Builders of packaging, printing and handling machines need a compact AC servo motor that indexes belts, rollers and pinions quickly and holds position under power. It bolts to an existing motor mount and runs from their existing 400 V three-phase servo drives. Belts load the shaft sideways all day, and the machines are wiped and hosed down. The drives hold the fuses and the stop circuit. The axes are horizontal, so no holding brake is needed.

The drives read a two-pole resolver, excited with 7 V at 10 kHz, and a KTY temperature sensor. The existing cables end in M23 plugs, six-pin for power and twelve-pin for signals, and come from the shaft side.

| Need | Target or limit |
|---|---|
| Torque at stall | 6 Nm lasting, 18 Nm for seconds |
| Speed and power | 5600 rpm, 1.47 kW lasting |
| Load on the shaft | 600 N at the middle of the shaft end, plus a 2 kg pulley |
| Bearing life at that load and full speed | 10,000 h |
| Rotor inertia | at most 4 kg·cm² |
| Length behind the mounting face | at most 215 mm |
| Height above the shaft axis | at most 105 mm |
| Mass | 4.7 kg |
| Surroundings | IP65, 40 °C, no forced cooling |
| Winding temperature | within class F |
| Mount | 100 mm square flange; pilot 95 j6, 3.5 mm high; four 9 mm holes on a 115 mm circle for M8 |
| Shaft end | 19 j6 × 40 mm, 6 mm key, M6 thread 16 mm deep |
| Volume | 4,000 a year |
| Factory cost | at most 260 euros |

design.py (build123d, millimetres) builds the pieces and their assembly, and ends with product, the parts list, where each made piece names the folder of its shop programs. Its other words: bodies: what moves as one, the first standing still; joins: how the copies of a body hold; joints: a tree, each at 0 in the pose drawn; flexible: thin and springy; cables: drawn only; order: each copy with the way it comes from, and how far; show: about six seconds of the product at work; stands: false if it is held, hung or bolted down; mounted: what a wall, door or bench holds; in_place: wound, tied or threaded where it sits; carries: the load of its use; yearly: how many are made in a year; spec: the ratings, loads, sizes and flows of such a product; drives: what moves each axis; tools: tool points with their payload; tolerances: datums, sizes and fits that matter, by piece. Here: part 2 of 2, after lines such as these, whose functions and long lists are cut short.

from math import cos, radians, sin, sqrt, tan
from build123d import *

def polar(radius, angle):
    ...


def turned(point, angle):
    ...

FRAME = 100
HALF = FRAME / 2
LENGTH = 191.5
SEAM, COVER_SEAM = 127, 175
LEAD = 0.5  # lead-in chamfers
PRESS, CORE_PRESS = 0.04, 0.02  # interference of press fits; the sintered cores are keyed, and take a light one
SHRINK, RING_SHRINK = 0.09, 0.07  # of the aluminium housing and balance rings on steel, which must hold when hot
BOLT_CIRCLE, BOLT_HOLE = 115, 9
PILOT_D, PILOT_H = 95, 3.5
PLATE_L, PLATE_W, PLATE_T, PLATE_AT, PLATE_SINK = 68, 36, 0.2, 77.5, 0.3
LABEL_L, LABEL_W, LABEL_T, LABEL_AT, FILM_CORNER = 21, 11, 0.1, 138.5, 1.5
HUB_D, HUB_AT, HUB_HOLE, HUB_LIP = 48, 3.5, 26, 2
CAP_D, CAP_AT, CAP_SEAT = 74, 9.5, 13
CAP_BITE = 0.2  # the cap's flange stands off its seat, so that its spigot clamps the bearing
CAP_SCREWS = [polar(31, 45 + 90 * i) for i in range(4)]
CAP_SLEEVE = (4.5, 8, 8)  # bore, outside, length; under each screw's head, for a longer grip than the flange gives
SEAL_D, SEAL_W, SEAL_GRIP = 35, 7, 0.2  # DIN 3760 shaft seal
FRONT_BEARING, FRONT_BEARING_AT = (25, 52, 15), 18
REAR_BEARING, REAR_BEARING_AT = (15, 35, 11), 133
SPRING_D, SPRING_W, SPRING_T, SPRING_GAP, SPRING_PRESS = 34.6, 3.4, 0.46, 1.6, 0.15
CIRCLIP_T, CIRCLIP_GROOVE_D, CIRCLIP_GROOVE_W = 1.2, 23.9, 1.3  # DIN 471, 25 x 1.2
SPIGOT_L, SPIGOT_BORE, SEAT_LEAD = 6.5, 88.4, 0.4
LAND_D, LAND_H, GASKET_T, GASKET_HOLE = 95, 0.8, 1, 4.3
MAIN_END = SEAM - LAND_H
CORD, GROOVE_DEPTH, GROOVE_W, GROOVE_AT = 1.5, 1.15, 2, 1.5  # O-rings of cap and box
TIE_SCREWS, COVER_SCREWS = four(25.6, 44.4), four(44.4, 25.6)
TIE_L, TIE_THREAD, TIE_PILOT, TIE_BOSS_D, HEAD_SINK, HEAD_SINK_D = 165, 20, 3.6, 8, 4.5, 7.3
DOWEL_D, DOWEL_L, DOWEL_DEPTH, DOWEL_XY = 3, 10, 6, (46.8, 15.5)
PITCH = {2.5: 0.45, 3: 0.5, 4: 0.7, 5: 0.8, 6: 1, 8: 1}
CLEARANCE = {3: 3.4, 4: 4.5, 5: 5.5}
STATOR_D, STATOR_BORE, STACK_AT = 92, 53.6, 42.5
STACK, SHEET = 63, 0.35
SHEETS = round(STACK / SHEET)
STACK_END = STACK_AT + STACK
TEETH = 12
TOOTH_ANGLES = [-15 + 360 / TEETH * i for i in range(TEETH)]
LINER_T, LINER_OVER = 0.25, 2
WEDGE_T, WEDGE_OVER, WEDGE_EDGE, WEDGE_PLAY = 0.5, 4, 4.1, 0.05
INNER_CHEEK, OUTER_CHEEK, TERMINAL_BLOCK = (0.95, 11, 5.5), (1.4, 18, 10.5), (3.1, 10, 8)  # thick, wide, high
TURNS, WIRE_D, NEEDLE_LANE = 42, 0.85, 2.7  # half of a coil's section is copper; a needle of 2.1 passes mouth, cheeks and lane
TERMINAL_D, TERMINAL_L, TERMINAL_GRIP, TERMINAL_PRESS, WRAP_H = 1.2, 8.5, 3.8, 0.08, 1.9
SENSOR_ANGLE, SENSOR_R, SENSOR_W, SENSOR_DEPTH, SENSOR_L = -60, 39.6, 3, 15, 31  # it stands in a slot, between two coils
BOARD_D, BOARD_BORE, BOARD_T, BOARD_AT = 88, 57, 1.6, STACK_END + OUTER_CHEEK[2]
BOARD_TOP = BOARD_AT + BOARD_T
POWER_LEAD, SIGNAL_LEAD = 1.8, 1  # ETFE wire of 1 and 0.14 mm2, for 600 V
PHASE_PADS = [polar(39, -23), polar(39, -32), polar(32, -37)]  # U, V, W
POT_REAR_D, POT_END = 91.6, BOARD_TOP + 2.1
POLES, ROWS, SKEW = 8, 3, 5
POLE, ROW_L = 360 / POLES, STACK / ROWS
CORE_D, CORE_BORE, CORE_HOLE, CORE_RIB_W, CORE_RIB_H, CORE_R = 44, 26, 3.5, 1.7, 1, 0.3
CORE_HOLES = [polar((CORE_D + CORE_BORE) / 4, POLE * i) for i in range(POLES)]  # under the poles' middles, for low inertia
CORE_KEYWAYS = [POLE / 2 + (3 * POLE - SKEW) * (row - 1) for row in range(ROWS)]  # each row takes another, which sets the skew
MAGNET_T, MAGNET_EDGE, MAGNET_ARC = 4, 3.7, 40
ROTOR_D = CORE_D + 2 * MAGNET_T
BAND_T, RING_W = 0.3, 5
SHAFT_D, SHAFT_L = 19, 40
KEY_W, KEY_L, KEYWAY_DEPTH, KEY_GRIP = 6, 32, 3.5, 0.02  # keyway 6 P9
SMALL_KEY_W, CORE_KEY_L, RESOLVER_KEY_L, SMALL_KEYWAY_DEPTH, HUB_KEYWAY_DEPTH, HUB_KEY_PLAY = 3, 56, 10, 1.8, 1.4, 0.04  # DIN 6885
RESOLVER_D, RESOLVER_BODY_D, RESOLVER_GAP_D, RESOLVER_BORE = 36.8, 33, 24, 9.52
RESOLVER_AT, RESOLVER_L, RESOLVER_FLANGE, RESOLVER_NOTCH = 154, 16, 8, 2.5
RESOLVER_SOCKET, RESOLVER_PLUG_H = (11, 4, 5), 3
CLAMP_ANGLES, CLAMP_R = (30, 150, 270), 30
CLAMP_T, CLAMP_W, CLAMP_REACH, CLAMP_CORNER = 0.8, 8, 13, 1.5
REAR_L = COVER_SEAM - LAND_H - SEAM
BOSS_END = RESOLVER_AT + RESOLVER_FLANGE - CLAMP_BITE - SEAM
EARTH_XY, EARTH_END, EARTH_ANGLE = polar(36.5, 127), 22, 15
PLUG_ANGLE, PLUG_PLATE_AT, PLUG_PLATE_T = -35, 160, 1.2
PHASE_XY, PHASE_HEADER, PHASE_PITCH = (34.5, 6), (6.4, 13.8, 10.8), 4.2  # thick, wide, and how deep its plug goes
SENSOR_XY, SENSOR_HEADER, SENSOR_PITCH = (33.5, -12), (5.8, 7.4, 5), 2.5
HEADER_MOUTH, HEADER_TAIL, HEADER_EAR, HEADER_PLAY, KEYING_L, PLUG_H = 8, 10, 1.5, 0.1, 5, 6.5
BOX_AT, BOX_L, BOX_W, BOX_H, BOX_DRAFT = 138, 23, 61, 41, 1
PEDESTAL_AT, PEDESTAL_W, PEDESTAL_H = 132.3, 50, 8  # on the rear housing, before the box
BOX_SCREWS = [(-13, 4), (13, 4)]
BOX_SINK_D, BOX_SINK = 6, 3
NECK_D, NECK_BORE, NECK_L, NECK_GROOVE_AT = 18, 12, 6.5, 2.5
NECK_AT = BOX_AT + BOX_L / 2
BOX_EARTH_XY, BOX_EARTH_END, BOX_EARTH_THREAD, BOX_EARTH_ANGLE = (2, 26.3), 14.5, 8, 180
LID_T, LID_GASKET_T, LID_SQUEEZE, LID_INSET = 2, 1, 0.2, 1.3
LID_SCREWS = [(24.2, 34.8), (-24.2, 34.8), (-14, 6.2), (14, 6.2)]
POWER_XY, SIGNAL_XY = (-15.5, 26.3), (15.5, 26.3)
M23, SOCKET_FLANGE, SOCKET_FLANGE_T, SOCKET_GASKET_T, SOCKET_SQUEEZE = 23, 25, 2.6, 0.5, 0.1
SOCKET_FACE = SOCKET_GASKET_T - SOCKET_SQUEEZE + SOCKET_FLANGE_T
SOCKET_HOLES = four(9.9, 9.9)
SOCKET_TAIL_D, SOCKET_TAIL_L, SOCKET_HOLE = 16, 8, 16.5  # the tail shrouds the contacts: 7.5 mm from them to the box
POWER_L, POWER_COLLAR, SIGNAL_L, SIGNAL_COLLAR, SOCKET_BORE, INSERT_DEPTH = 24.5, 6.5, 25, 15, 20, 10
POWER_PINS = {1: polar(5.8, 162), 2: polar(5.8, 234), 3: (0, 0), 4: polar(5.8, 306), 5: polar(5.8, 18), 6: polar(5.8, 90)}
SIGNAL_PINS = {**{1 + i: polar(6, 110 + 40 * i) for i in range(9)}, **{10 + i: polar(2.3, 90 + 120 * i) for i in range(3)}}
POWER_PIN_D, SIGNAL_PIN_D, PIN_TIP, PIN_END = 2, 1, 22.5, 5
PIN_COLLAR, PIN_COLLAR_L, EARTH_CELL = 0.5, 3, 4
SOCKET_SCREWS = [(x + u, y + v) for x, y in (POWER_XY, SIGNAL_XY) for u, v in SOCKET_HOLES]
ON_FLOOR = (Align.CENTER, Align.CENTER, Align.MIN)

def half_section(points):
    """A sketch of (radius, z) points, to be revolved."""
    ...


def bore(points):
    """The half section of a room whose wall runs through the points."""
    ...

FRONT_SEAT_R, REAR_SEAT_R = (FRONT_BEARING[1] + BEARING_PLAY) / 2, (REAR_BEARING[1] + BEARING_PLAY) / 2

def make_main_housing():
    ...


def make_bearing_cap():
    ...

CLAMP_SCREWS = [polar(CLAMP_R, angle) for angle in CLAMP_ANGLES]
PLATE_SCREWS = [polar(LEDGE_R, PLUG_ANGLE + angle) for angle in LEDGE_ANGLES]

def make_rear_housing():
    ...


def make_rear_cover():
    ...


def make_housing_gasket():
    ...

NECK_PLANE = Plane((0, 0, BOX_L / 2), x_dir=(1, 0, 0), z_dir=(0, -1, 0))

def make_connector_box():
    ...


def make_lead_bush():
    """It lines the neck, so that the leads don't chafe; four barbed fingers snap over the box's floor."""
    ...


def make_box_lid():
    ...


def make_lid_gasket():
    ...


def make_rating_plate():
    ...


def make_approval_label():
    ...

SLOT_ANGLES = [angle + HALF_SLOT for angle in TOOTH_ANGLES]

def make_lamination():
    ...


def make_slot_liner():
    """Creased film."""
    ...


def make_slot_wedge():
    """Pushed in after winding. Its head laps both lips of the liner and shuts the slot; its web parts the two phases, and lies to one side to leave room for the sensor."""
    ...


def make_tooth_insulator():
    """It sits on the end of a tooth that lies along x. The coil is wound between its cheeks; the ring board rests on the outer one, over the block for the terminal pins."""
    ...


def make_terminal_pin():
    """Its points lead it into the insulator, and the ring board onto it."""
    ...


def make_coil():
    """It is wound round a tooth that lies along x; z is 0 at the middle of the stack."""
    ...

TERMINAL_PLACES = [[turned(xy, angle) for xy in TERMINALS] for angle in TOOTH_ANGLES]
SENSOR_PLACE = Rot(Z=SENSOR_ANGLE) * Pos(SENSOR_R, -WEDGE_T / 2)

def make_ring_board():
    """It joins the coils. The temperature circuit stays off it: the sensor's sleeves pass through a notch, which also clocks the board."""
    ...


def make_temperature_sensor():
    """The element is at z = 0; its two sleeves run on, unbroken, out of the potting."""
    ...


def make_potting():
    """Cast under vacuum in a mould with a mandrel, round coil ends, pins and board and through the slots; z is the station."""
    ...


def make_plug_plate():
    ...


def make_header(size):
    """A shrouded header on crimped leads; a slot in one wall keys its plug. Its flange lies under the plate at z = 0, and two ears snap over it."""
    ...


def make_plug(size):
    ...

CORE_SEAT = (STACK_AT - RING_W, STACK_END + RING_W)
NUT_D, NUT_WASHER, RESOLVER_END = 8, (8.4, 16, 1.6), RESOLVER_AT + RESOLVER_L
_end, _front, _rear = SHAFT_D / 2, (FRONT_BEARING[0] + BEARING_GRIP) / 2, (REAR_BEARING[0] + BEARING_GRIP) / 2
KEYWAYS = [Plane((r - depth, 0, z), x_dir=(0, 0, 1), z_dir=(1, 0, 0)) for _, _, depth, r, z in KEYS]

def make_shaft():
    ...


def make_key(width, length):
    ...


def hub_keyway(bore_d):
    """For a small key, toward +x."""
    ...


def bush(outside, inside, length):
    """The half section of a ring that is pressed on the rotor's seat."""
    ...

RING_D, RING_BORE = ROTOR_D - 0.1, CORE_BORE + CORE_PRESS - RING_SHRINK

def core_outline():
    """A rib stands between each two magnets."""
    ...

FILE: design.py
def core_bore(stock=0):
    """With a lead-in at each end."""
    r = CORE_BORE / 2
    land = [(r - stock, LEAD), (r - stock, ROW_L - LEAD)] if stock else []
    return bore([(r + LEAD, 0), (r, LEAD), *land, (r, ROW_L - LEAD), (r + LEAD, ROW_L)])


def core_keyways():
    with BuildSketch() as keyways:
        with Locations(*[Rot(Z=angle) for angle in CORE_KEYWAYS]):
            add(hub_keyway(CORE_BORE))
    return keyways.sketch


def make_rotor_core():
    """It carries one row of magnets."""
    with BuildPart() as core:
        extrude(core_outline(), ROW_L)
        revolve(core_bore(), Axis.Z, mode=Mode.SUBTRACT)
        extrude(core_keyways(), ROW_L, mode=Mode.SUBTRACT)
        with Locations(*CORE_HOLES):
            Hole(CORE_HOLE / 2, ROW_L)
    return core.part


def make_balance_ring():
    with BuildPart() as ring:
        revolve(half_section(bush(RING_D, RING_BORE, RING_W)), Axis.Z)
    return ring.part


def make_magnet():
    seat = CORE_D / 2 + 0.02
    foot, tip = ([polar(r, side * MAGNET_ARC / 2) for side in (1, -1)] for r in (seat, CORE_D / 2 + MAGNET_EDGE))
    with BuildPart() as magnet:
        with BuildSketch() as section:
            with BuildLine():
                ThreePointArc(foot[0], (seat, 0), foot[1])
                Line(foot[1], tip[1])
                ThreePointArc(tip[1], (ROTOR_D / 2, 0), tip[0])
                Line(tip[0], foot[0])
            make_face()
            fillet(section.vertices(), CORE_R)
        extrude(amount=ROW_L, dir=(0, 0, 1))
    return magnet.part


def make_tube(inside, outside, length):
    with BuildPart() as tube:
        with BuildSketch():
            Circle(outside / 2)
            Circle(inside / 2, mode=Mode.SUBTRACT)
        extrude(amount=length)
    return tube.part


def make_magnet_band():
    return make_tube(ROTOR_D, ROTOR_D + 2 * BAND_T, STACK + 2 * RING_W)


def make_bearing(size):
    """Inner and outer ring of a sealed deep-groove bearing; the seals and the row of balls, drawn as a ring, count to the outer one"""
    d, outside, width = size
    pitch, ball = (outside + d) / 4, 0.15 * (outside - d)
    land, shoulder = pitch - 0.55 * ball, pitch + 0.65 * ball
    with BuildPart() as inner:
        add(make_tube(d, 2 * land, width))
        with Locations((0, 0, width / 2)):
            Torus(pitch, ball + 0.03, mode=Mode.SUBTRACT)
    with BuildPart() as outer:
        add(make_tube(2 * shoulder, outside, width))
        with Locations((0, 0, 0.5), (0, 0, width - 1.3)):
            add(make_tube(2 * land + 0.3, 2 * shoulder, 0.8))
        with Locations((0, 0, width / 2)):
            Torus(pitch, ball)
    return inner.part, outer.part


def make_circlip():
    with BuildPart() as clip:
        with BuildSketch():
            with Locations((0, -0.6)):
                Circle(14.3)
            with Locations((-3, 13.8), (3, 13.8)):
                Circle(2.2)
                Circle(1, mode=Mode.SUBTRACT)
            Circle(CIRCLIP_GROOVE_D / 2, mode=Mode.SUBTRACT)
            Rectangle(1.4, 20, align=(Align.CENTER, Align.MIN), mode=Mode.SUBTRACT)
        extrude(amount=CIRCLIP_T)
    return clip.part


def make_wave_spring():
    """Three waves, drawn a little into both faces that they press on."""
    rise, middle = (SPRING_GAP + 2 * SPRING_PRESS - SPRING_T) / 2, (SPRING_D - SPRING_W) / 2
    with BuildPart() as spring:
        for start in (0, 180):
            for angle in range(start, start + 181, 15):
                with BuildSketch(Plane((*polar(middle, angle), SPRING_GAP / 2 + rise * cos(radians(3 * angle))), x_dir=polar(1, angle), z_dir=polar(1, angle - 90))):
                    Rectangle(SPRING_W, SPRING_T)
            loft()
    return spring.part


def make_lip_seal():
    r, shaft = (SEAL_D + SEAL_GRIP) / 2, FRONT_BEARING[0] / 2
    with BuildPart() as seal:
        revolve(half_section([(shaft + 0.3, 0), (r, 0), (r, SEAL_W), (r - 1.2, SEAL_W), (r - 1.2, 1.5), (shaft + 1.6, 1.5), (shaft + 1.6, SEAL_W - 1),
                              (shaft + 0.6, SEAL_W - 1), (shaft - 0.15, SEAL_W - 2), (shaft + 0.6, 2)]), Axis.Z)
    return seal.part


def o_ring_bore(seat):
    return seat - 2 * GROOVE_DEPTH - 0.2


def make_o_ring(seat):
    with BuildPart() as ring:
        Torus((o_ring_bore(seat) + CORD) / 2, CORD / 2)
    return ring.part


RESOLVER_SOCKET_AT = (0, RESOLVER_BODY_D / 2 + RESOLVER_SOCKET[1], RESOLVER_L - RESOLVER_SOCKET[2] / 2)


def make_resolver_stator():
    """To set the commutation angle, a pin spanner in its two notches turns it under the slack clamps."""
    width, height, depth = RESOLVER_SOCKET
    with BuildPart() as stator:
        revolve(bore([(RESOLVER_D / 2, 0), (RESOLVER_D / 2, RESOLVER_FLANGE), (RESOLVER_BODY_D / 2, RESOLVER_FLANGE), (RESOLVER_BODY_D / 2, RESOLVER_L)]), Axis.Z)
        with Locations((0, 0, RESOLVER_L)), PolarLocations(RESOLVER_BODY_D / 2, 2):
            Box(2 * RESOLVER_NOTCH, RESOLVER_NOTCH, 2 * RESOLVER_NOTCH, mode=Mode.SUBTRACT)
        with Locations(RESOLVER_SOCKET_AT):
            Box(width, height + 2, depth, align=(Align.CENTER, Align.MAX, Align.CENTER))
            Box(width - 1.6, height - 1, depth - 1.6, align=(Align.CENTER, Align.MAX, Align.CENTER), mode=Mode.SUBTRACT)
        Hole(RESOLVER_GAP_D / 2 + 0.3, RESOLVER_L)
    return stator.part


def make_resolver_plug():
    width, height, depth = RESOLVER_SOCKET
    with BuildPart() as plug:
        Box(width - 1.6 + PRESS, height - 1, depth - 1.6, align=(Align.CENTER, Align.MAX, Align.CENTER))
        Box(width, RESOLVER_PLUG_H, depth, align=(Align.CENTER, Align.MIN, Align.CENTER))
    return plug.part


def make_resolver_rotor():
    with BuildPart() as rotor:
        add(make_tube(RESOLVER_BORE, RESOLVER_GAP_D, RESOLVER_L))
        extrude(hub_keyway(RESOLVER_BORE), RESOLVER_L, mode=Mode.SUBTRACT)
    return rotor.part


def make_resolver_clamp():
    """A flat leaf spring, drawn into the flange that it presses on."""
    with BuildPart() as clamp:
        with BuildSketch() as outline:
            with Locations((-CLAMP_REACH, 0)):
                Rectangle(CLAMP_REACH + CLAMP_W / 2, CLAMP_W, align=(Align.MIN, Align.CENTER))
            fillet(outline.vertices(), CLAMP_CORNER)
            Circle(CLEARANCE[3] / 2, mode=Mode.SUBTRACT)
        extrude(amount=CLAMP_T)
    return clamp.part


LUG_T, LUG_L, LUG_BARREL, WASHER_T = 0.8, 12, 3.4, 0.5


def make_earth_lug():
    """The teeth in its eye bite into the boss."""
    with BuildPart() as lug:
        with BuildSketch():
            Circle(4)
            Rectangle(LUG_L, 3, align=(Align.MIN, Align.CENTER))
            Circle(2.15, mode=Mode.SUBTRACT)
            with PolarLocations(2.15, 8):
                Rectangle(1.6, 0.7, mode=Mode.SUBTRACT)
        extrude(amount=LUG_T)
        with BuildSketch(Plane.YZ.offset(LUG_L)):
            with Locations((0, LUG_BARREL / 2)):
                Circle(LUG_BARREL / 2)
        extrude(amount=-5)
    return lug.part


def socket_outline():
    with BuildSketch() as outline:
        RectangleRounded(SOCKET_FLANGE, SOCKET_FLANGE, 2.6)
        with Locations(*SOCKET_HOLES):
            Circle(1.35, mode=Mode.SUBTRACT)
        Circle(SOCKET_TAIL_D / 2, mode=Mode.SUBTRACT)
    return outline.sketch


def make_receptacle_gasket():
    with BuildPart() as gasket:
        extrude(socket_outline(), -SOCKET_GASKET_T)
    return gasket.part


def make_receptacle_base(collar):
    """The cast square base, with the collar that the threaded shell stands on."""
    with BuildPart() as base:
        extrude(socket_outline().moved(Pos(Z=-SOCKET_FACE)), SOCKET_FLANGE_T)
        wall = [(11, -SOCKET_FACE), (11, -collar)]
        if collar > POWER_COLLAR:
            wall = [(11, -SOCKET_FACE), (11, -8), (11.6, -8.5), (11.6, -11), (10.8, -11), (10.8, -12.5), (11.4, -12.5), (11.4, -collar)]
        revolve(half_section([(SOCKET_TAIL_D / 2, -SOCKET_FACE), *wall, (SOCKET_TAIL_D / 2, -collar)]), Axis.Z)
    return base.part


def shell_section(before, start, turns, after):
    """The half section of a shell: points, then its M23 x 1 thread from z = start toward the mouth, then points."""
    with BuildSketch(Plane.XZ) as section:
        with BuildLine():
            Polyline((M23 / 2, start - turns), *after, *before, (M23 / 2, start))
            for i in range(turns):
                ThreePointArc((M23 / 2, start - i), (M23 / 2 - 0.3, start - i - 0.5), (M23 / 2, start - i - 1))
        make_face()
    return section.sketch


def make_power_shell():
    with BuildPart() as shell:
        revolve(shell_section([(SOCKET_BORE / 2, -POWER_COLLAR), (12.3, -POWER_COLLAR), (12.3, -9), (10.9, -9), (10.9, -10)], -10.6, 9,
                              [(10.8, -20.3), (10.8, -POWER_L), (SOCKET_BORE / 2, -POWER_L)]), Axis.Z)
        with PolarLocations(11.6, 8):
            Box(2, 12, 2 * POWER_L, align=(Align.MIN, Align.CENTER, Align.CENTER), mode=Mode.SUBTRACT)
    return shell.part


def make_signal_shell():
    with BuildPart() as shell:
        revolve(shell_section([(SOCKET_BORE / 2, -SIGNAL_COLLAR), (11, -SIGNAL_COLLAR)], -SIGNAL_COLLAR - 0.5, 9, [(11, -SIGNAL_L), (SOCKET_BORE / 2, -SIGNAL_L)]), Axis.Z)
        with Locations((-10.6, 0, 0)):
            Box(2, 1.4, 2 * SIGNAL_L, align=(Align.MAX, Align.CENTER, Align.CENTER), mode=Mode.SUBTRACT)
    return shell.part


def make_insert(collar, length, wall, pins, pin_d, earth=None):
    """The keyed insulator that carries a receptacle's contacts. Each crimp lies deep in a cell of its own; the earth's takes two leads."""
    mouth, tail, head = 0.3 - length, (SOCKET_TAIL_D + PRESS) / 2, (SOCKET_BORE + PRESS) / 2
    with BuildPart() as insert:
        revolve(bore([(tail, SOCKET_TAIL_L), (tail, -collar), (head, -collar), (head, mouth)]), Axis.Z)
        with BuildSketch(Plane.XY.offset(mouth)):
            Circle(SOCKET_BORE / 2 - wall)
            with Locations((0, SOCKET_BORE / 2 - wall)):
                Rectangle(1.8, 1.6, mode=Mode.SUBTRACT)
        extrude(amount=min(INSERT_DEPTH, length - collar - 1.5), mode=Mode.SUBTRACT)
        with Locations(*pins.values()):
            Hole(pin_d / 2, length)
            Cylinder(pin_d / 2 + PIN_COLLAR, PIN_COLLAR_L, mode=Mode.SUBTRACT)
        with BuildSketch(Plane.XY.offset(SOCKET_TAIL_L)):
            for number, xy in pins.items():
                with Locations(xy):
                    Circle(EARTH_CELL / 2 if number == earth else 0.7 * pin_d)
        extrude(amount=PIN_END - SOCKET_TAIL_L - 1, mode=Mode.SUBTRACT)
    return insert.part


def make_contact(d):
    with BuildPart() as contact:
        with Locations((0, 0, -PIN_TIP)):
            Cylinder(d / 2, PIN_TIP + PIN_END, align=ON_FLOOR)
        fillet(contact.edges().sort_by(Axis.Z)[0], 0.4 * d)
        Cylinder(d / 2 + PIN_COLLAR, PIN_COLLAR_L)
    return contact.part


def make_cap_screw(d, length):
    """ISO 4762"""
    head, key = {2.5: (4.5, 2), 3: (5.5, 2.5), 4: (7, 3), 5: (8.5, 4)}[d]
    with BuildPart() as screw:
        revolve(bore([(0.38 * d, -length), (d / 2, 0.12 * d - length), (d / 2, 0), (head / 2, 0), (head / 2, 0.9 * d), (0.45 * head, d)]), Axis.Z)
        with BuildSketch(Plane.XY.offset(d)):
            RegularPolygon(key / 2, 6, major_radius=False)
        extrude(amount=-0.55 * d, mode=Mode.SUBTRACT)
    return screw.part


def make_button_screw(length):
    """ISO 7380, M3"""
    with BuildPart() as screw:
        revolve(bore([(1.15, -length), (1.5, 0.35 - length), (1.5, 0), (2.85, 0), (2.85, 0.25), (2.6, 0.7), (1.2, 1.65)]), Axis.Z)
        with BuildSketch(Plane.XY.offset(1.65)):
            RegularPolygon(1, 6, major_radius=False)
        extrude(amount=-1.1, mode=Mode.SUBTRACT)
    return screw.part


def make_lock_nut():
    """ISO 10511, M8 x 1"""
    with BuildPart() as nut:
        with BuildSketch():
            RegularPolygon(6.5, 6, major_radius=False)
        extrude(amount=6.8)
        with Locations((0, 0, 6.8)):
            Cone(6.1, 5.2, 2.4, align=ON_FLOOR)
        Hole(NUT_D / 2, 10)
    return nut.part


def make_spring_washer():
    """DIN 137, M4, pressed flat"""
    return make_tube(4.3, 9, WASHER_T)


def make_dowel():
    with BuildPart() as dowel:
        Cylinder(DOWEL_D / 2, DOWEL_L, align=ON_FLOOR)
        chamfer(dowel.edges().filter_by(GeomType.CIRCLE), 0.3)
    return dowel.part


MOTOR = Location(Plane((0, 0, HALF), x_dir=(0, 1, 0), z_dir=(1, 0, 0)))
FORWARD = Rot(X=180)


def at(z, x=0, y=0, turn=0):
    """The place at a station."""
    return MOTOR * Pos(x, y, z) * Rot(Z=turn)


def on_box(z, x=0, y=0):
    return at(BOX_AT + z, x, HALF + y)


def on_side(z, x):
    return MOTOR * Location(Plane((x, 0, z), x_dir=(0, 0, 1), z_dir=(-1, 0, 0)))


def spot(x, y, z):
    """A point of the motor in the product's frame."""
    return [z, x, HALF + y]


LID_AT = BOX_L + LID_GASKET_T - LID_SQUEEZE
MAGNET_ANGLES = [POLE * pole - angle % POLE for angle in CORE_KEYWAYS for pole in range(POLES)]

if __name__ == "__main__":
    lamination, liner, wedge, insulator = make_lamination(), make_slot_liner(), make_slot_wedge(), make_tooth_insulator()
    coil, terminal, core, magnet = make_coil(), make_terminal_pin(), make_rotor_core(), make_magnet()
    front_inner, front_outer = make_bearing(FRONT_BEARING)
    rear_inner, rear_outer = make_bearing(REAR_BEARING)
    ring, housing_seal, clamp, gasket = make_balance_ring(), make_housing_gasket(), make_resolver_clamp(), make_receptacle_gasket()
    power_contact, signal_contact = make_contact(POWER_PIN_D), make_contact(SIGNAL_PIN_D)
    socket_screw, m3x6, m3x8, m4x8, m4x20, tie_screw = (make_cap_screw(*size) for size in ((2.5, 8), (3, 6), (3, 8), (4, 8), (4, 20), (4, TIE_L)))
    lid_screw, lug, spring_washer, cap_sleeve = make_button_screw(8), make_earth_lug(), make_spring_washer(), make_tube(*CAP_SLEEVE)
    power, signal, plugs = on_box(0, *POWER_XY), on_box(0, *SIGNAL_XY), at(PLUG_PLATE_AT, turn=PLUG_ANGLE)
    earths = at(SEAM + EARTH_END, *EARTH_XY, EARTH_ANGLE), on_box(BOX_EARTH_END, *BOX_EARTH_XY) * Rot(Z=BOX_EARTH_ANGLE)
    assembly = Compound(children=[
        at(0) * make_main_housing(),  # Main housing-1
        at(HUB_AT) * make_bearing_cap(),  # Bearing cap-1
        at(SEAM) * make_rear_housing(),  # Rear housing-1
        at(COVER_SEAM) * make_rear_cover(),  # Rear cover-1
        on_box(0) * make_connector_box(),  # Connector box-1
        on_box(BOX_L - LID_SQUEEZE / 2) * make_lid_gasket(),  # Lid gasket-1
        on_box(LID_AT) * make_box_lid(),  # Box lid-1
        on_side(PLATE_AT, PLATE_SINK - HALF) * make_rating_plate(),  # Rating plate-1
        on_side(LABEL_AT, -HALF) * make_approval_label(),  # Approval label-1
        *[at(STACK_AT + SHEET * i) * lamination for i in range(SHEETS)],  # Lamination
        *[at(STACK_AT - LINER_OVER, turn=angle) * liner for angle in SLOT_ANGLES],  # Slot liner
        *[at(STACK_AT, turn=angle) * FORWARD * insulator for angle in TOOTH_ANGLES],  # Tooth insulator
        *[at(STACK_END, turn=angle) * insulator for angle in TOOTH_ANGLES],  # Tooth insulator
        *[at(STACK_END + TERMINAL_BLOCK[2] - TERMINAL_GRIP, *xy) * terminal for pair in TERMINAL_PLACES for xy in pair],  # Terminal pin
        *[at(STACK_AT + STACK / 2, turn=angle) * coil for angle in TOOTH_ANGLES],  # Coil
        *[at(STACK_AT - WEDGE_OVER, turn=angle) * wedge for angle in SLOT_ANGLES],  # Slot wedge
        at(STACK_END - SENSOR_DEPTH) * SENSOR_PLACE * make_temperature_sensor(),  # Temperature sensor-1
        at(BOARD_AT) * make_ring_board(),  # Ring board-1
        at(0) * make_potting(),  # Potting-1
        plugs * make_plug_plate(),  # Plug plate-1
        *[at(PLUG_PLATE_AT + PLUG_PLATE_T, *xy) * m3x6 for xy in PLATE_SCREWS],  # Plate screw
        plugs * Pos(*PHASE_XY) * make_header(PHASE_HEADER),  # Phase header-1
        plugs * Pos(*PHASE_XY) * make_plug(PHASE_HEADER),  # Phase plug-1
        plugs * Pos(*SENSOR_XY) * make_header(SENSOR_HEADER),  # Sensor header-1
        plugs * Pos(*SENSOR_XY) * make_plug(SENSOR_HEADER),  # Sensor plug-1
        at(0) * make_shaft(),  # Shaft-1
        MOTOR * KEYWAYS[0].location * make_key(KEY_W, KEY_L),  # Key-1
        MOTOR * KEYWAYS[1].location * make_key(SMALL_KEY_W, CORE_KEY_L),  # Core key-1
        MOTOR * KEYWAYS[2].location * make_key(SMALL_KEY_W, RESOLVER_KEY_L),  # Resolver key-1
        *[at(STACK_AT + ROW_L * row, turn=-angle) * core for row, angle in enumerate(CORE_KEYWAYS)],  # Rotor core
        *[at(z) * ring for z in (CORE_SEAT[0], STACK_END)],  # Balance ring
        *[at(STACK_AT + ROW_L * (i // POLES), turn=angle) * magnet for i, angle in enumerate(MAGNET_ANGLES)],  # Magnet
        at(CORE_SEAT[0]) * make_magnet_band(),  # Magnet band-1
        at(FRONT_BEARING_AT) * front_inner,  # Front bearing inner-1
        at(FRONT_BEARING_AT) * front_outer,  # Front bearing outer-1
        at(REAR_BEARING_AT) * rear_inner,  # Rear bearing inner-1
        at(REAR_BEARING_AT) * rear_outer,  # Rear bearing outer-1
        at(FRONT_BEARING_AT - CIRCLIP_T) * make_circlip(),  # Circlip-1
        at(REAR_BEARING_AT + REAR_BEARING[2]) * make_wave_spring(),  # Wave spring-1
        at(HUB_AT + HUB_LIP) * make_lip_seal(),  # Lip seal-1
        at(CAP_SEAT - CAP_BITE + GROOVE_AT + GROOVE_W / 2) * make_o_ring(FRONT_BEARING[1]),  # Cap O-ring-1
        *[at(z - (LAND_H + GASKET_T) / 2) * housing_seal for z in (SEAM, COVER_SEAM)],  # Housing gasket
        on_box(0) * NECK_PLANE.location * Pos(Z=NECK_GROOVE_AT + GROOVE_W / 2) * make_o_ring(NECK_D),  # Neck O-ring-1
        on_box(0) * NECK_PLANE.location * Pos(Z=NECK_L) * make_lead_bush(),  # Lead bush-1
        at(RESOLVER_AT) * make_resolver_stator(),  # Resolver stator-1
        at(RESOLVER_AT) * make_resolver_rotor(),  # Resolver rotor-1
        at(RESOLVER_AT) * Pos(RESOLVER_SOCKET_AT) * make_resolver_plug(),  # Resolver plug-1
        at(RESOLVER_END) * make_tube(*NUT_WASHER),  # Resolver washer-1
        at(RESOLVER_END + NUT_WASHER[2]) * make_lock_nut(),  # Resolver nut-1
        *[at(SEAM + BOSS_END, *xy, angle) * clamp for xy, angle in zip(CLAMP_SCREWS, CLAMP_ANGLES)],  # Resolver clamp
        *[at(SEAM + BOSS_END + CLAMP_T, *xy) * m3x6 for xy in CLAMP_SCREWS],  # Clamp screw
        *[place * lug for place in earths],  # Earth lug
        *[place * Pos(Z=LUG_T) * spring_washer for place in earths],  # Earth washer
        *[place * Pos(Z=LUG_T + WASHER_T) * m4x8 for place in earths],  # Earth screw
        *[place * Pos(Z=SOCKET_SQUEEZE / 2) * gasket for place in (power, signal)],  # Receptacle gasket
        power * make_receptacle_base(POWER_COLLAR),  # Power base-1
        power * make_power_shell(),  # Power shell-1
        power * make_insert(POWER_COLLAR, POWER_L, 1, POWER_PINS, POWER_PIN_D, earth=3),  # Power insert-1
        *[power * Pos(*xy) * power_contact for xy in POWER_PINS.values()],  # Power contact
        signal * make_receptacle_base(SIGNAL_COLLAR),  # Signal base-1
        signal * make_signal_shell(),  # Signal shell-1
        signal * make_insert(SIGNAL_COLLAR, SIGNAL_L - 0.7, 0.5, SIGNAL_PINS, SIGNAL_PIN_D),  # Signal insert-1
        *[signal * Pos(*xy) * signal_contact for xy in SIGNAL_PINS.values()],  # Signal contact
        *[on_box(-SOCKET_FACE, *xy) * FORWARD * socket_screw for xy in SOCKET_SCREWS],  # Receptacle screw
        *[on_box(PEDESTAL_AT + BOX_SINK - BOX_AT, *xy) * FORWARD * m3x8 for xy in BOX_SCREWS],  # Box screw
        *[on_box(LID_AT + LID_T, *xy) * lid_screw for xy in LID_SCREWS],  # Lid screw
        *[at(CAP_AT - CAP_SLEEVE[2], *xy) * cap_sleeve for xy in CAP_SCREWS],  # Cap sleeve
        *[at(CAP_AT - CAP_SLEEVE[2], *xy) * FORWARD * m4x20 for xy in CAP_SCREWS],  # Cap screw
        *[at(SEAM + REAR_L - HEAD_SINK, *xy) * tie_screw for xy in TIE_SCREWS],  # Housing screw
        *[at(LENGTH - HEAD_SINK, *xy) * m4x20 for xy in COVER_SCREWS],  # Cover screw
        at(MAIN_END - DOWEL_DEPTH + 0.5, *DOWEL_XY) * make_dowel(),  # Dowel-1
    ])


def copies(name, count, first=1):
    return [f"{name}-{i}" for i in range(first, first + count)]


def put(names, way, travel):
    return {"put": [names] if isinstance(names, str) else names, "from": way, "travel": travel}


def each(names, way, travel):
    return [put(name, way, travel) for name in names]


def wound(name):
    return {"put": [name], "in_place": "wound"}


def wire(d, colour, *points):
    """A lead through (point, direction) pairs, given in the motor's coordinates."""
    return {"d": d, "finish": f"{colour} plastic", "through": [["frame", spot(*p), [v[2], v[0], v[1]]] for p, v in points]}


# The leads' ways, by pin: place in the neck (x, z), height there, drop of the loop below the pin, and the loop's depth in the box
POWER_WAYS = {1: (0, 0.4, 0.5, 9, 17.5), 2: (-2, 0.4, 1.5, 7, 17), 6: (0.6, 3.6, 3.5, 9, 20.5), 3: (1.6, -3.6, 2.5, 7.5, 17)}
SIGNAL_WAYS = {8: (-2.2, -3.8, 3, 2, 18), 9: (-3.2, -2.8, 4, 4, 21), 2: (-0.4, -2.2, -3, 12, 15), 1: (-2.4, 3, 0, 12, 13),
               11: (2, 3.4, 3.5, 6, 16.5), 12: (4.2, 1, 6.5, 8.5, 18), 10: (1.6, -2, 0.5, 11.5, 13), 7: (0.6, -1.2, -2.5, 9, 19.5)}

# From each plug, by pin: radius and station of the loop in the cover, and angle and station where it comes forward
LOOPS = {1: (38, 186, 50, 160), 2: (33, 186, 75, 172), 6: (29, 184, 50, 163), 8: (36, 187, 45, 158), 9: (28, 187, 70, 162)}
RESOLVER_WAYS = {2: (-7.5, 156.5), 1: (-3, 155), 11: (0.5, 150), 12: (3.5, 150), 10: (8.5, 164), 7: (11.5, 153.5)}  # x and station, half way to the neck
LOOP_ANGLE, LEAD_BOW, BESIDE = 10, 6.5, POWER_LEAD / 2
BACK, FORE, RISE = (0, 0, 1), (0, 0, -1), (0, 1, 0)


def into_cell(x, y):
    return [((x, HALF + y, BOX_AT + depth), FORE) for depth in (SOCKET_TAIL_L, PIN_END)]


def to_contact(centre, pin, way):
    """The way of a lead up the box's neck and forward into its crimp contact."""
    neck_x, neck_z, height, drop, depth = way
    x, y = centre[0] + pin[0], centre[1] + pin[1]
    return [((neck_x, HALF + height, NECK_AT + neck_z), RISE), (((neck_x + 2 * x) / 3, HALF + y - drop, BOX_AT + depth), tuple(Vector(x - neck_x, y).normalized())), *into_cell(x, y)]


def to_power(pin):
    return to_contact(POWER_XY, (BESIDE, 0) if pin == 3 else POWER_PINS[pin], POWER_WAYS[pin])


def to_signal(pin):
    return to_contact(SIGNAL_XY, SIGNAL_PINS[pin], SIGNAL_WAYS[pin])


def header_pins(xy, pitch, count):
    return [turned((xy[0], xy[1] + pitch * ((count - 1) / 2 - i)), PLUG_ANGLE) for i in range(count)]


def to_header(start, z, pin):
    """A stator lead rises out of the potting and through the window, and bows toward the axis for slack."""
    middle, tail = (Vector(start) + Vector(pin)) / 2 - Vector(polar(LEAD_BOW, PLUG_ANGLE)), PLUG_PLATE_AT - HEADER_TAIL
    rise = [((*start, z), BACK)] if z < POT_END else []
    return [*rise, ((*start, max(z, POT_END)), BACK), ((middle.X, middle.Y, (POT_END + tail) / 2), BACK), ((*pin, tail), BACK)]


def from_plug(xy, pin, rest):
    """The way from a plug through the cover, round the resolver and into the mouth of the neck, where the rest of it begins."""
    radius, top, angle, z = LOOPS[pin]
    (neck_x, _, neck_z), _ = rest[0]
    return [((*xy, PLUG_PLATE_AT + HEADER_MOUTH + PLUG_H), BACK), ((*polar(radius, LOOP_ANGLE), top), (*polar(1, LOOP_ANGLE + 90), 0)),
            ((*polar(radius, angle), z), (*polar(0.5, angle + 90), -0.85)), ((neck_x, HALF - NECK_L, neck_z), RISE), *rest]


def from_lug(x, y, z, angle):
    return (x + polar(LUG_L, angle)[0], y + polar(LUG_L, angle)[1], z + LUG_BARREL / 2), (*polar(1, angle), 0)


PHASE_PINS, SENSOR_PINS = header_pins(PHASE_XY, PHASE_PITCH, 3), header_pins(SENSOR_XY, SENSOR_PITCH, 2)
SENSOR_ENDS = [turned((SENSOR_R + side * 0.6 * SIGNAL_LEAD, -WEDGE_T / 2), SENSOR_ANGLE) for side in (-1, 1)]
PHASE_COLOURS, SENSOR_COLOURS = ("brown", "black", "grey"), ("orange", "white")
FRONT, REAR, UP, DOWN, NEAR, FAR = [-1, 0, 0], [1, 0, 0], [0, 0, 1], [0, 0, -1], [0, -1, 0], [0, 1, 0]
BLACK = "#2b2b2f paint"
POWER_UNIT, SIGNAL_UNIT = "M23 power receptacle, 6 pins, 630 V 28 A, earth pin bonded to its shell", "M23 signal receptacle, 12 pins, 160 V 7 A"
RESOLVER_UNIT = "frameless resolver, size 15, 2 poles, 7 V 10 kHz, ratio 0.5"
LAMINATIONS, LINERS, COILS, MAGNETS = copies("Lamination", SHEETS), copies("Slot liner", TEETH), copies("Coil", TEETH), copies("Magnet", POLES * ROWS)
FRONT_INSULATORS, REAR_INSULATORS = copies("Tooth insulator", TEETH), copies("Tooth insulator", TEETH, TEETH + 1)
WEDGES, TERMINAL_PINS, CORES = copies("Slot wedge", TEETH), copies("Terminal pin", 2 * TEETH), copies("Rotor core", ROWS)
POWER_PARTS = ["Power base-1", "Power shell-1", "Power insert-1", *copies("Power contact", len(POWER_PINS))]
SIGNAL_PARTS = ["Signal base-1", "Signal shell-1", "Signal insert-1", *copies("Signal contact", len(SIGNAL_PINS))]

product = {
    "name": "AC servo motor SMH100, 6 Nm, 5600 rpm",
    "yearly": 4000,
    "pieces": {
        "Main housing": {"folder": "main_housing", "material": "aluminium A380", "finish": BLACK, "inside": "aluminium"},
        "Bearing cap": {"folder": "bearing_cap", "material": "aluminium 6061-T6", "finish": "aluminium"},
        "Rear housing": {"folder": "rear_housing", "material": "aluminium A380", "finish": BLACK, "inside": "aluminium"},
        "Rear cover": {"folder": "rear_cover", "material": "aluminium A380", "finish": BLACK},
        "Connector box": {"folder": "connector_box", "material": "aluminium A380", "finish": BLACK, "inside": "aluminium"},
        "Housing gasket": {"folder": "housing_gasket", "material": "rubber FKM", "finish": "black rubber"},  # 60 Shore A
        "Box lid": {"folder": "box_lid", "material": "galvanised steel DX51D", "finish": BLACK},
        "Lid gasket": {"folder": "lid_gasket", "material": "rubber NBR", "finish": "black rubber"},  # 80 Shore A
        "Rating plate": {"folder": "rating_plate", "material": "PET", "finish": "#a9abb0 plastic"},
        "Approval label": {"folder": "approval_label", "material": "PET", "finish": "#cfcbc2 plastic"},
        "Lamination": {"folder": "lamination", "material": "electrical steel M270-35A", "finish": "steel"},  # EN 10106, fully processed, with an insulating coat
        "Slot liner": {"folder": "slot_liner", "material": "PPSU", "finish": "white plastic", "flexible": True},
        "Slot wedge": {"folder": "slot_wedge", "material": "PPSU", "finish": "#d9b36a plastic", "flexible": True},
        "Tooth insulator": {"folder": "tooth_insulator", "material": "PPS-GF40", "finish": "black plastic"},
        "Ring board": {"folder": "ring_board", "material": "FR4", "finish": "green plastic"},
        "Shaft": {"folder": "shaft", "material": "steel C45", "finish": "steel"},
        "Rotor core": {"folder": "rotor_core", "material": "sintered steel", "finish": "steel"},
        "Balance ring": {"folder": "balance_ring", "material": "aluminium 6061-T6", "finish": "aluminium"},
        "Resolver clamp": {"folder": "resolver_clamp", "material": "stainless spring steel 301", "finish": "stainless steel", "flexible": True},
        "Plug plate": {"folder": "plug_plate", "material": "galvanised steel DX51D", "finish": "zinc steel"},
        "Coil": {"bought": f"enamelled copper winding wire {WIRE_D} mm, class 200, 6.9 m for {TURNS} turns, 0.21 ohm", "material": "copper", "finish": "copper", "grams": 35.5},  # its turns are drawn as one solid
        "Terminal pin": {"bought": f"knurled solder pin {TERMINAL_D} x {TERMINAL_L}, tinned copper", "material": "copper", "finish": "zinc steel", "grams": 0.08},
        "Potting": {"bought": "filled epoxy potting resin, class H, 1 W/mK", "material": "bakelite", "finish": "#7a3b22 plastic", "grams": 160},  # epoxy; its mass counts what runs in between the turns
        "Magnet": {"bought": "NdFeB N45SH arc magnet 17.5 x 21 x 4", "material": "steel", "finish": "nickel", "grams": 10.1},  # sintered NdFeB, north and south in turn
        "Magnet band": {"bought": "glass-epoxy banding tape 0.3 mm", "material": "fabric", "finish": "#b7a965 plastic", "grams": 7},  # glass fibre, cured hard
        "Temperature sensor": {"bought": "temperature sensor KTY84-130 with leads, in two sleeves, reinforced insulation 4 kV", "finish": "white plastic", "grams": 0.6},
        "Phase header": {"bought": "keyed snap-in panel header with crimp pins, 3 pins, 4.2 mm, 600 V 20 A", "material": "PA6", "finish": "white plastic", "grams": 2.5},
        "Phase plug": {"bought": "keyed, latching crimp plug, 3 pins, 4.2 mm, 600 V 20 A", "finish": "white plastic", "grams": 1.5},
        "Sensor header": {"bought": "keyed snap-in panel header with crimp pins, 2 pins, 2.5 mm", "material": "PA6", "finish": "white plastic", "grams": 1},
        "Sensor plug": {"bought": "keyed, latching crimp plug, 2 pins, 2.5 mm", "finish": "white plastic", "grams": 0.5},
        "Resolver plug": {"bought": "keyed, latching crimp plug, 6 pins, 1.5 mm", "finish": "white plastic", "grams": 0.3},
        "Key": {"bought": "parallel key DIN 6885 A 6x6x32", "material": "steel", "finish": "steel", "grams": 8.7},
        "Core key": {"bought": f"parallel key DIN 6885 A 3x3x{CORE_KEY_L}", "material": "steel", "finish": "steel", "grams": 3.9},
        "Resolver key": {"bought": f"parallel key DIN 6885 A 3x3x{RESOLVER_KEY_L}", "material": "steel", "finish": "steel", "grams": 0.7},
        "Front bearing inner": {"bought": "BEARING 6205", "grams": 40},
        "Front bearing outer": {"bought": "BEARING 6205", "grams": 88},
        "Rear bearing inner": {"bought": "BEARING 6202", "grams": 14},
        "Rear bearing outer": {"bought": "BEARING 6202", "grams": 31},
        "Circlip": {"bought": "circlip DIN 471 25x1.2", "material": "spring steel", "finish": "blackened steel", "grams": 1.9, "flexible": True},
        "Wave spring": {"bought": "wave spring for a 35 mm bore, 3.4 x 0.46, 3 waves, free height 4.1, 89 N at 1.6", "material": "spring steel", "finish": "blackened steel", "grams": 1.2, "flexible": True},
        "Lip seal": {"bought": "shaft seal DIN 3760 AS 25x35x7 FKM", "material": "rubber FKM", "finish": "black rubber", "grams": 5},
        "Cap O-ring": {"bought": f"ORING {o_ring_bore(FRONT_BEARING[1]):g}x{CORD}"},
        "Neck O-ring": {"bought": f"ORING {o_ring_bore(NECK_D):g}x{CORD}"},
        "Lead bush": {"bought": "snap bush for a 12 mm hole", "material": "PA6", "finish": "black plastic", "grams": 0.4},
        "Resolver stator": {"bought": RESOLVER_UNIT, "material": "steel", "finish": "steel", "grams": 45},
        "Resolver rotor": {"bought": RESOLVER_UNIT, "material": "steel", "finish": "steel", "grams": 25},
        "Resolver washer": {"bought": "ISO7089 M8"},
        "Resolver nut": {"bought": "ISO10511 M8x1"},
        "Earth lug": {"bought": "toothed ring terminal M4, 1.5 mm2", "material": "copper", "finish": "zinc steel", "grams": 0.8},  # tinned
        "Earth washer": {"bought": "DIN137 M4"},
        "Receptacle gasket": {"bought": "flange gasket for M23 receptacles, FKM 0.5 mm", "material": "rubber FKM", "finish": "black rubber", "grams": 0.3},
        "Power base": {"bought": POWER_UNIT, "material": "zinc", "finish": BLACK, "grams": 11},
        "Power shell": {"bought": POWER_UNIT, "material": "brass", "finish": "nickel", "grams": 13},
        "Power insert": {"bought": POWER_UNIT, "material": "PA6", "finish": "#1c6cb0 plastic", "grams": 5},
        "Power contact": {"bought": POWER_UNIT, "material": "brass", "finish": "gold", "grams": 0.7},
        "Signal base": {"bought": SIGNAL_UNIT, "material": "zinc", "finish": BLACK, "grams": 20},
        "Signal shell": {"bought": SIGNAL_UNIT, "material": "brass", "finish": "nickel", "grams": 7},
        "Signal insert": {"bought": SIGNAL_UNIT, "material": "PA6", "finish": "#3a2a24 plastic", "grams": 5},
        "Signal contact": {"bought": SIGNAL_UNIT, "material": "brass", "finish": "gold", "grams": 0.2},
        # Machine screws but the earth screws are set with threadlocker
        "Cap screw": {"bought": "ISO4762 M4x20", "finish": "blackened steel"},  # 1.2 Nm
        "Cap sleeve": {"bought": "distance sleeve for M4, 8 mm across, 8 mm long", "material": "steel", "finish": "zinc steel", "grams": 2.2},
        "Housing screw": {"bought": f"thread-forming through bolt M4x{TIE_L}, DIN 7500 thread", "material": "steel", "finish": "zinc steel", "grams": 16.5,  # 2.5 kN each cold, 4.3 kN hot
                          "threads": [{"male": True, "d": 4, "pitch": -PITCH[4], "from": [0, 0, TIE_THREAD - TIE_L], "to": [0, 0, -TIE_L]}]},
        "Cover screw": {"bought": "ISO4762 M4x20", "finish": "blackened steel"},  # 2 Nm
        "Earth screw": {"bought": "ISO4762 M4x8"},
        "Clamp screw": {"bought": "ISO4762 M3x6"},
        "Plate screw": {"bought": "ISO4762 M3x6"},
        "Receptacle screw": {"bought": "ISO4762 M2.5x8", "finish": "blackened steel"},
        "Box screw": {"bought": "ISO4762 M3x8", "finish": "blackened steel"},
        "Lid screw": {"bought": "ISO7380 M3x8", "finish": "blackened steel"},  # 0.45 Nm
        "Dowel": {"bought": f"ISO2338 {DOWEL_D}x{DOWEL_L}"},
    },
    "bodies": {
        "frame": ["Main housing-1"],
        "rotor": ["Shaft-1", "Key-1", "Core key-1", *CORES, *copies("Balance ring", 2), *MAGNETS, "Magnet band-1", "Front bearing inner-1", "Rear bearing inner-1",
                  "Circlip-1", "Resolver key-1", "Resolver rotor-1", "Resolver washer-1", "Resolver nut-1"],
    },
    "joins": [
        *[[a, b, "weld"] for a, b in zip(LAMINATIONS, LAMINATIONS[1:])],  # laser welds along the four grooves
        *[[name, "Main housing-1", "press"] for name in LAMINATIONS],  # shrunk on, with retaining compound in the seat
        *[join for i, pin in enumerate(TERMINAL_PINS) for join in ([pin, REAR_INSULATORS[i // 2], "press"], [COILS[i // 2], pin, "solder"], [pin, "Ring board-1", "solder"])],
        *[["Potting-1", name, "glue"] for name in (*COILS, *WEDGES, *LINERS, *FRONT_INSULATORS, *REAR_INSULATORS, "Temperature sensor-1", "Ring board-1", LAMINATIONS[0], LAMINATIONS[-1])],
        *[[name, CORES[i // POLES], "glue"] for i, name in enumerate(MAGNETS)],
        *[["Magnet band-1", name, "glue"] for name in copies("Balance ring", 2)],  # and to the magnets
        *[[name, "Shaft-1", "press"] for name in (*CORES, *copies("Balance ring", 2), "Front bearing inner-1", "Rear bearing inner-1", "Key-1", "Core key-1", "Resolver key-1")],
        ["Lip seal-1", "Bearing cap-1", "press"],
        ["Dowel-1", "Main housing-1", "press"],
        ["Lead bush-1", "Connector box-1", "snap"],
        *[[name, "Plug plate-1", "snap"] for name in ("Phase header-1", "Sensor header-1")],
        *[[insert, name, "press"] for base, shell, insert, *_ in (POWER_PARTS, SIGNAL_PARTS) for name in (base, shell)],  # each receptacle comes assembled
        # The three plugs are also latched
        ["Phase plug-1", "Phase header-1", "press"],
        ["Sensor plug-1", "Sensor header-1", "press"],
        ["Resolver plug-1", "Resolver stator-1", "press"],
        ["Rating plate-1", "Main housing-1", "glue"],
        ["Approval label-1", "Rear housing-1", "glue"],
    ],
    "joints": [{"name": "shaft", "type": "hinge", "on": "frame", "moves": "rotor", "at": spot(0, 0, 0), "axis": REAR}],
    # Twelve coils act on eight poles. Hot, they give 6 Nm at stall on 5.9 A, and 18 Nm on 20 A for seconds.
    # A phase has 0.84 ohm cold, and the copper loses 120 W at stall. The back EMF is 358 V at 5600 rpm; there, iron loss leaves 2.5 Nm for lasting work
    "drives": [{"joint": "shaft", "by": ["Coil-1", "Magnet-1"], "rated": 6, "peak": 18, "speed": 5600 * 6, "brake": False}],
    "tools": [{"on": "Shaft-1", "at": spot(0, 0, -SHAFT_L / 2), "payload_kg": 2}],  # a pulley or pinion, estimated
    # Power rail: three phases from the outside drive, 400 V, 5.9 A at stall and 20 A for seconds; that drive holds the fuses and the stop circuit.
    #   Power pins 1, 2, 6 (U, V, W) > 1 mm2 leads > phase plug and header > potted leads > ring board > four coils in series a phase > star point.
    #   Pins 4 and 5 stay free: there is no brake.
    # Earth: power pin 3 > one lead to the toothed lug on the rear housing > its bare land, which the four screws press on the main housing > stack;
    #   and one lead to the toothed lug in the box, whose bare threads bond the receptacles and the lid.
    # Resolver rail: 7 V, 10 kHz, 50 mA from the drive on signal pins 10 and 7; sine returns on 2 and 1, cosine on 11 and 12.
    #   Signal pin 4 ends the outer cable's shield; pins 3, 5 and 6 stay free.
    # Temperature input: 2 mA from the drive on signal pins 8 and 9 > sensor plug and header > KTY sensor, sleeved all the way; its circuit has no bare metal in the stator.
    "cables": [
        *[wire(POWER_LEAD, colour, *to_header(pad, BOARD_TOP, xy)) for colour, pad, xy in zip(PHASE_COLOURS, PHASE_PADS, PHASE_PINS)],
        *[wire(POWER_LEAD, colour, *from_plug(xy, pin, to_power(pin))) for colour, xy, pin in zip(PHASE_COLOURS, PHASE_PINS, (1, 2, 6))],
        wire(POWER_LEAD, "green", from_lug(*EARTH_XY, SEAM + EARTH_END, EARTH_ANGLE), *to_power(3)),
        wire(POWER_LEAD, "green", from_lug(BOX_EARTH_XY[0], HALF + BOX_EARTH_XY[1], BOX_AT + BOX_EARTH_END, BOX_EARTH_ANGLE),
             *into_cell(POWER_XY[0] - BESIDE, POWER_XY[1])),
        *[wire(SIGNAL_LEAD, colour, *to_header(end, STACK_END - SENSOR_DEPTH + SENSOR_L, xy)) for colour, end, xy in zip(SENSOR_COLOURS, SENSOR_ENDS, SENSOR_PINS)],
        *[wire(SIGNAL_LEAD, colour, *from_plug(xy, pin, to_signal(pin))) for colour, xy, pin in zip(SENSOR_COLOURS, SENSOR_PINS, (8, 9))],
        *[wire(SIGNAL_LEAD, colour, ((1.5 * i - 3.75, RESOLVER_SOCKET_AT[1] + RESOLVER_PLUG_H, RESOLVER_AT + RESOLVER_SOCKET_AT[2]), RISE),
               ((x, 34, z), (0, 0.5, -0.85)), *to_signal(pin))
          for i, (colour, (pin, (x, z))) in enumerate(zip(("yellow", "blue", "red", "black", "pink", "violet"), RESOLVER_WAYS.items()))],
    ],
    "order": [
        {"group": "stator", "steps": [
            {"put": LAMINATIONS[:1]}, *each(LAMINATIONS[1:], REAR, 5),
            put(LINERS, REAR, STACK + 10), put(FRONT_INSULATORS, FRONT, 10), put(REAR_INSULATORS, REAR, 10), put(TERMINAL_PINS, REAR, 10),
            *[wound(name) for name in COILS], put(WEDGES, REAR, STACK + 20), put("Temperature sensor-1", REAR, SENSOR_L),
            # The board comes with its three leads soldered in; the pins are soldered from above. Both headers are fitted to their leads after potting
            put("Ring board-1", REAR, 15), {"put": ["Potting-1"], "in_place": "poured"}]},
        # The cores go on warm. The magnets are bonded between their ribs unmagnetised, and magnetised after banding
        {"group": "rotor", "steps": [
            {"put": ["Shaft-1"]}, put("Balance ring-1", REAR, 150), put(["Core key-1", "Resolver key-1"], FAR, 10), *each(CORES, REAR, 145),
            *[put(name, [0, *polar(1, angle)], 15) for name, angle in zip(MAGNETS, MAGNET_ANGLES)],
            put("Balance ring-2", REAR, 80), wound("Magnet band-1"), put(["Rear bearing inner-1", "Rear bearing outer-1"], REAR, 55)]},
        {"group": "cap", "steps": [{"put": ["Bearing cap-1"]}, put("Lip seal-1", REAR, 20), put("Cap O-ring-1", REAR, 10)]},
        {"group": "rear end", "steps": [{"put": ["Rear housing-1"]}, put("Housing gasket-1", FRONT, 10), put("Wave spring-1", FRONT, 30)]},
        {"group": "headers", "steps": [{"put": ["Plug plate-1"]}, put(["Phase header-1", "Sensor header-1"], FRONT, 12)]},
        # The box is wired on the bench, and its plugs go down through the neck's bore with it
        {"group": "box", "steps": [
            {"put": ["Connector box-1"]}, put("Neck O-ring-1", DOWN, 10), put("Lead bush-1", DOWN, 15), put(copies("Receptacle gasket", 2), FRONT, 10),
            put(POWER_PARTS, FRONT, 15), put(SIGNAL_PARTS, FRONT, 15), put(copies("Receptacle screw", 8), FRONT, 30),
            *each(["Earth lug-2", "Earth washer-2", "Earth screw-2"], REAR, 25)]},
        {"group": "cover", "steps": [{"put": ["Rear cover-1"]}, put("Housing gasket-2", FRONT, 10)]},
        {"put": ["Main housing-1"]}, put("Dowel-1", REAR, 15), put("@stator", REAR, 100), put(["Front bearing inner-1", "Front bearing outer-1"], FRONT, 40),
        # The rotor is drawn in between the centres of a jig. A 25 mm mandrel, screwed into the shaft end, runs in the front bearing before the magnets
        # reach the stator; a tube backs the inner ring, so that the balls take no press force. The rear centre stays until the cap is tight
        put("@rotor", REAR, 190), put("Circlip-1", FRONT, 65), put("@cap", FRONT, 65), put(copies("Cap sleeve", 4), FRONT, 35), put(copies("Cap screw", 4), FRONT, 35), put("Key-1", FAR, 15),
        put("@rear end", REAR, 65), put(copies("Housing screw", 4), REAR, TIE_L + 10), put("@headers", REAR, 30), put(copies("Plate screw", 2), REAR, 25),
        # The key in the shaft end holds the shaft against the nut's torque
        put(["Resolver stator-1", "Resolver rotor-1"], REAR, 35), put("Resolver washer-1", REAR, 20), put("Resolver nut-1", REAR, 20), put(copies("Resolver clamp", 3), REAR, 20),
        put("@box", UP, 15), put(copies("Box screw", 2), FRONT, 15), *each(["Earth lug-1", "Earth washer-1", "Earth screw-1"], REAR, 35),
        put(["Phase plug-1", "Sensor plug-1"], REAR, 20), {"put": ["Resolver plug-1"], "path": [[0, 0, 4], [20, 0, 0]]},
        # Direct current through two phases locks the rotor; the resolver's stator is turned until its sine is zero, and then clamped
        put(copies("Clamp screw", 3), REAR, 25),
        put("Lid gasket-1", REAR, 10), put("Box lid-1", REAR, 10), put(copies("Lid screw", 4), REAR, 15),
        put("@cover", REAR, 20), put(copies("Cover screw", 4), REAR, 30),
        put(["Rating plate-1", "Approval label-1"], NEAR, 10),
    ],
    "show": [{"move": {"shaft": 90}, "seconds": 0.8}, {"move": {"shaft": 180}, "seconds": 0.8}, {"move": {"shaft": 1080}, "seconds": 2.4, "steady": True},
             {"move": {"shaft": 0}, "seconds": 2}],
    # Bands count from the sizes as drawn
    "tolerances": {
        "Main housing": {"datums": [[*polar(HALF, 45), 0], [FRONT_SEAT_R, 0, FRONT_BEARING_AT]], "features": [
            {"at": [PILOT_D / 2, 0, -PILOT_H / 2], "size": [-0.009, 0.013]},  # pilot, 95 j6
            {"at": [FRONT_SEAT_R, 0, FRONT_BEARING_AT + FRONT_BEARING[2] / 2], "size": [-0.015, 0.015]},  # 52 H7
            {"at": [STATOR_D / 2, 0, STACK_AT + STACK / 2], "size": "H7"}]},
        "Rear housing": {"datums": [[(STATOR_D + LAND_D) / 4, 0, -LAND_H], [STATOR_D / 2, 0, -SPIGOT_L / 2]], "features": [
            {"at": [STATOR_D / 2, 0, -SPIGOT_L / 2], "size": [0, 0.022]},  # spigot, IT6 over 92
            {"at": [REAR_SEAT_R, 0, REAR_BEARING_AT + REAR_BEARING[2] / 2 - SEAM], "size": [-0.015, 0.01]}]},  # 35 H7
        "Lamination": {"features": [{"at": [-(STATOR_D + SHRINK) / 2, 0, SHEET / 2], "size": [-0.05, 0.05]}]},  # always tight in the housing
        "Shaft": {"features": [
            {"at": [-_end, 0, -SHAFT_L / 2], "size": [-0.004, 0.009]},  # shaft end, 19 j6
            {"at": [-_front, 0, FRONT_BEARING_AT + FRONT_BEARING[2] / 2], "size": [-0.003, 0.006]},  # 25 k5
            {"at": [-_rear, 0, REAR_BEARING_AT + REAR_BEARING[2] / 2], "size": [-0.004, 0.004]}]},  # 15 k5
    },
    "carries": [{"on": ["Shaft-1"], "newtons": 600}],  # belt pull, estimated
    "stands": False,
    "mounted": ["Main housing-1"],
    "spec": {
        "size": [LENGTH + SHAFT_L, FRAME, FRAME + BOX_H], "grams": 4700, "volts": 400, "watts": 1470, "ip": 65,
        "mates": [["Main housing-1", f"PCD {BOLT_CIRCLE}"], ["Shaft-1", "M6"]],
        "loads": [{"joint": "shaft", "newton_metres": 18}],
    },
}
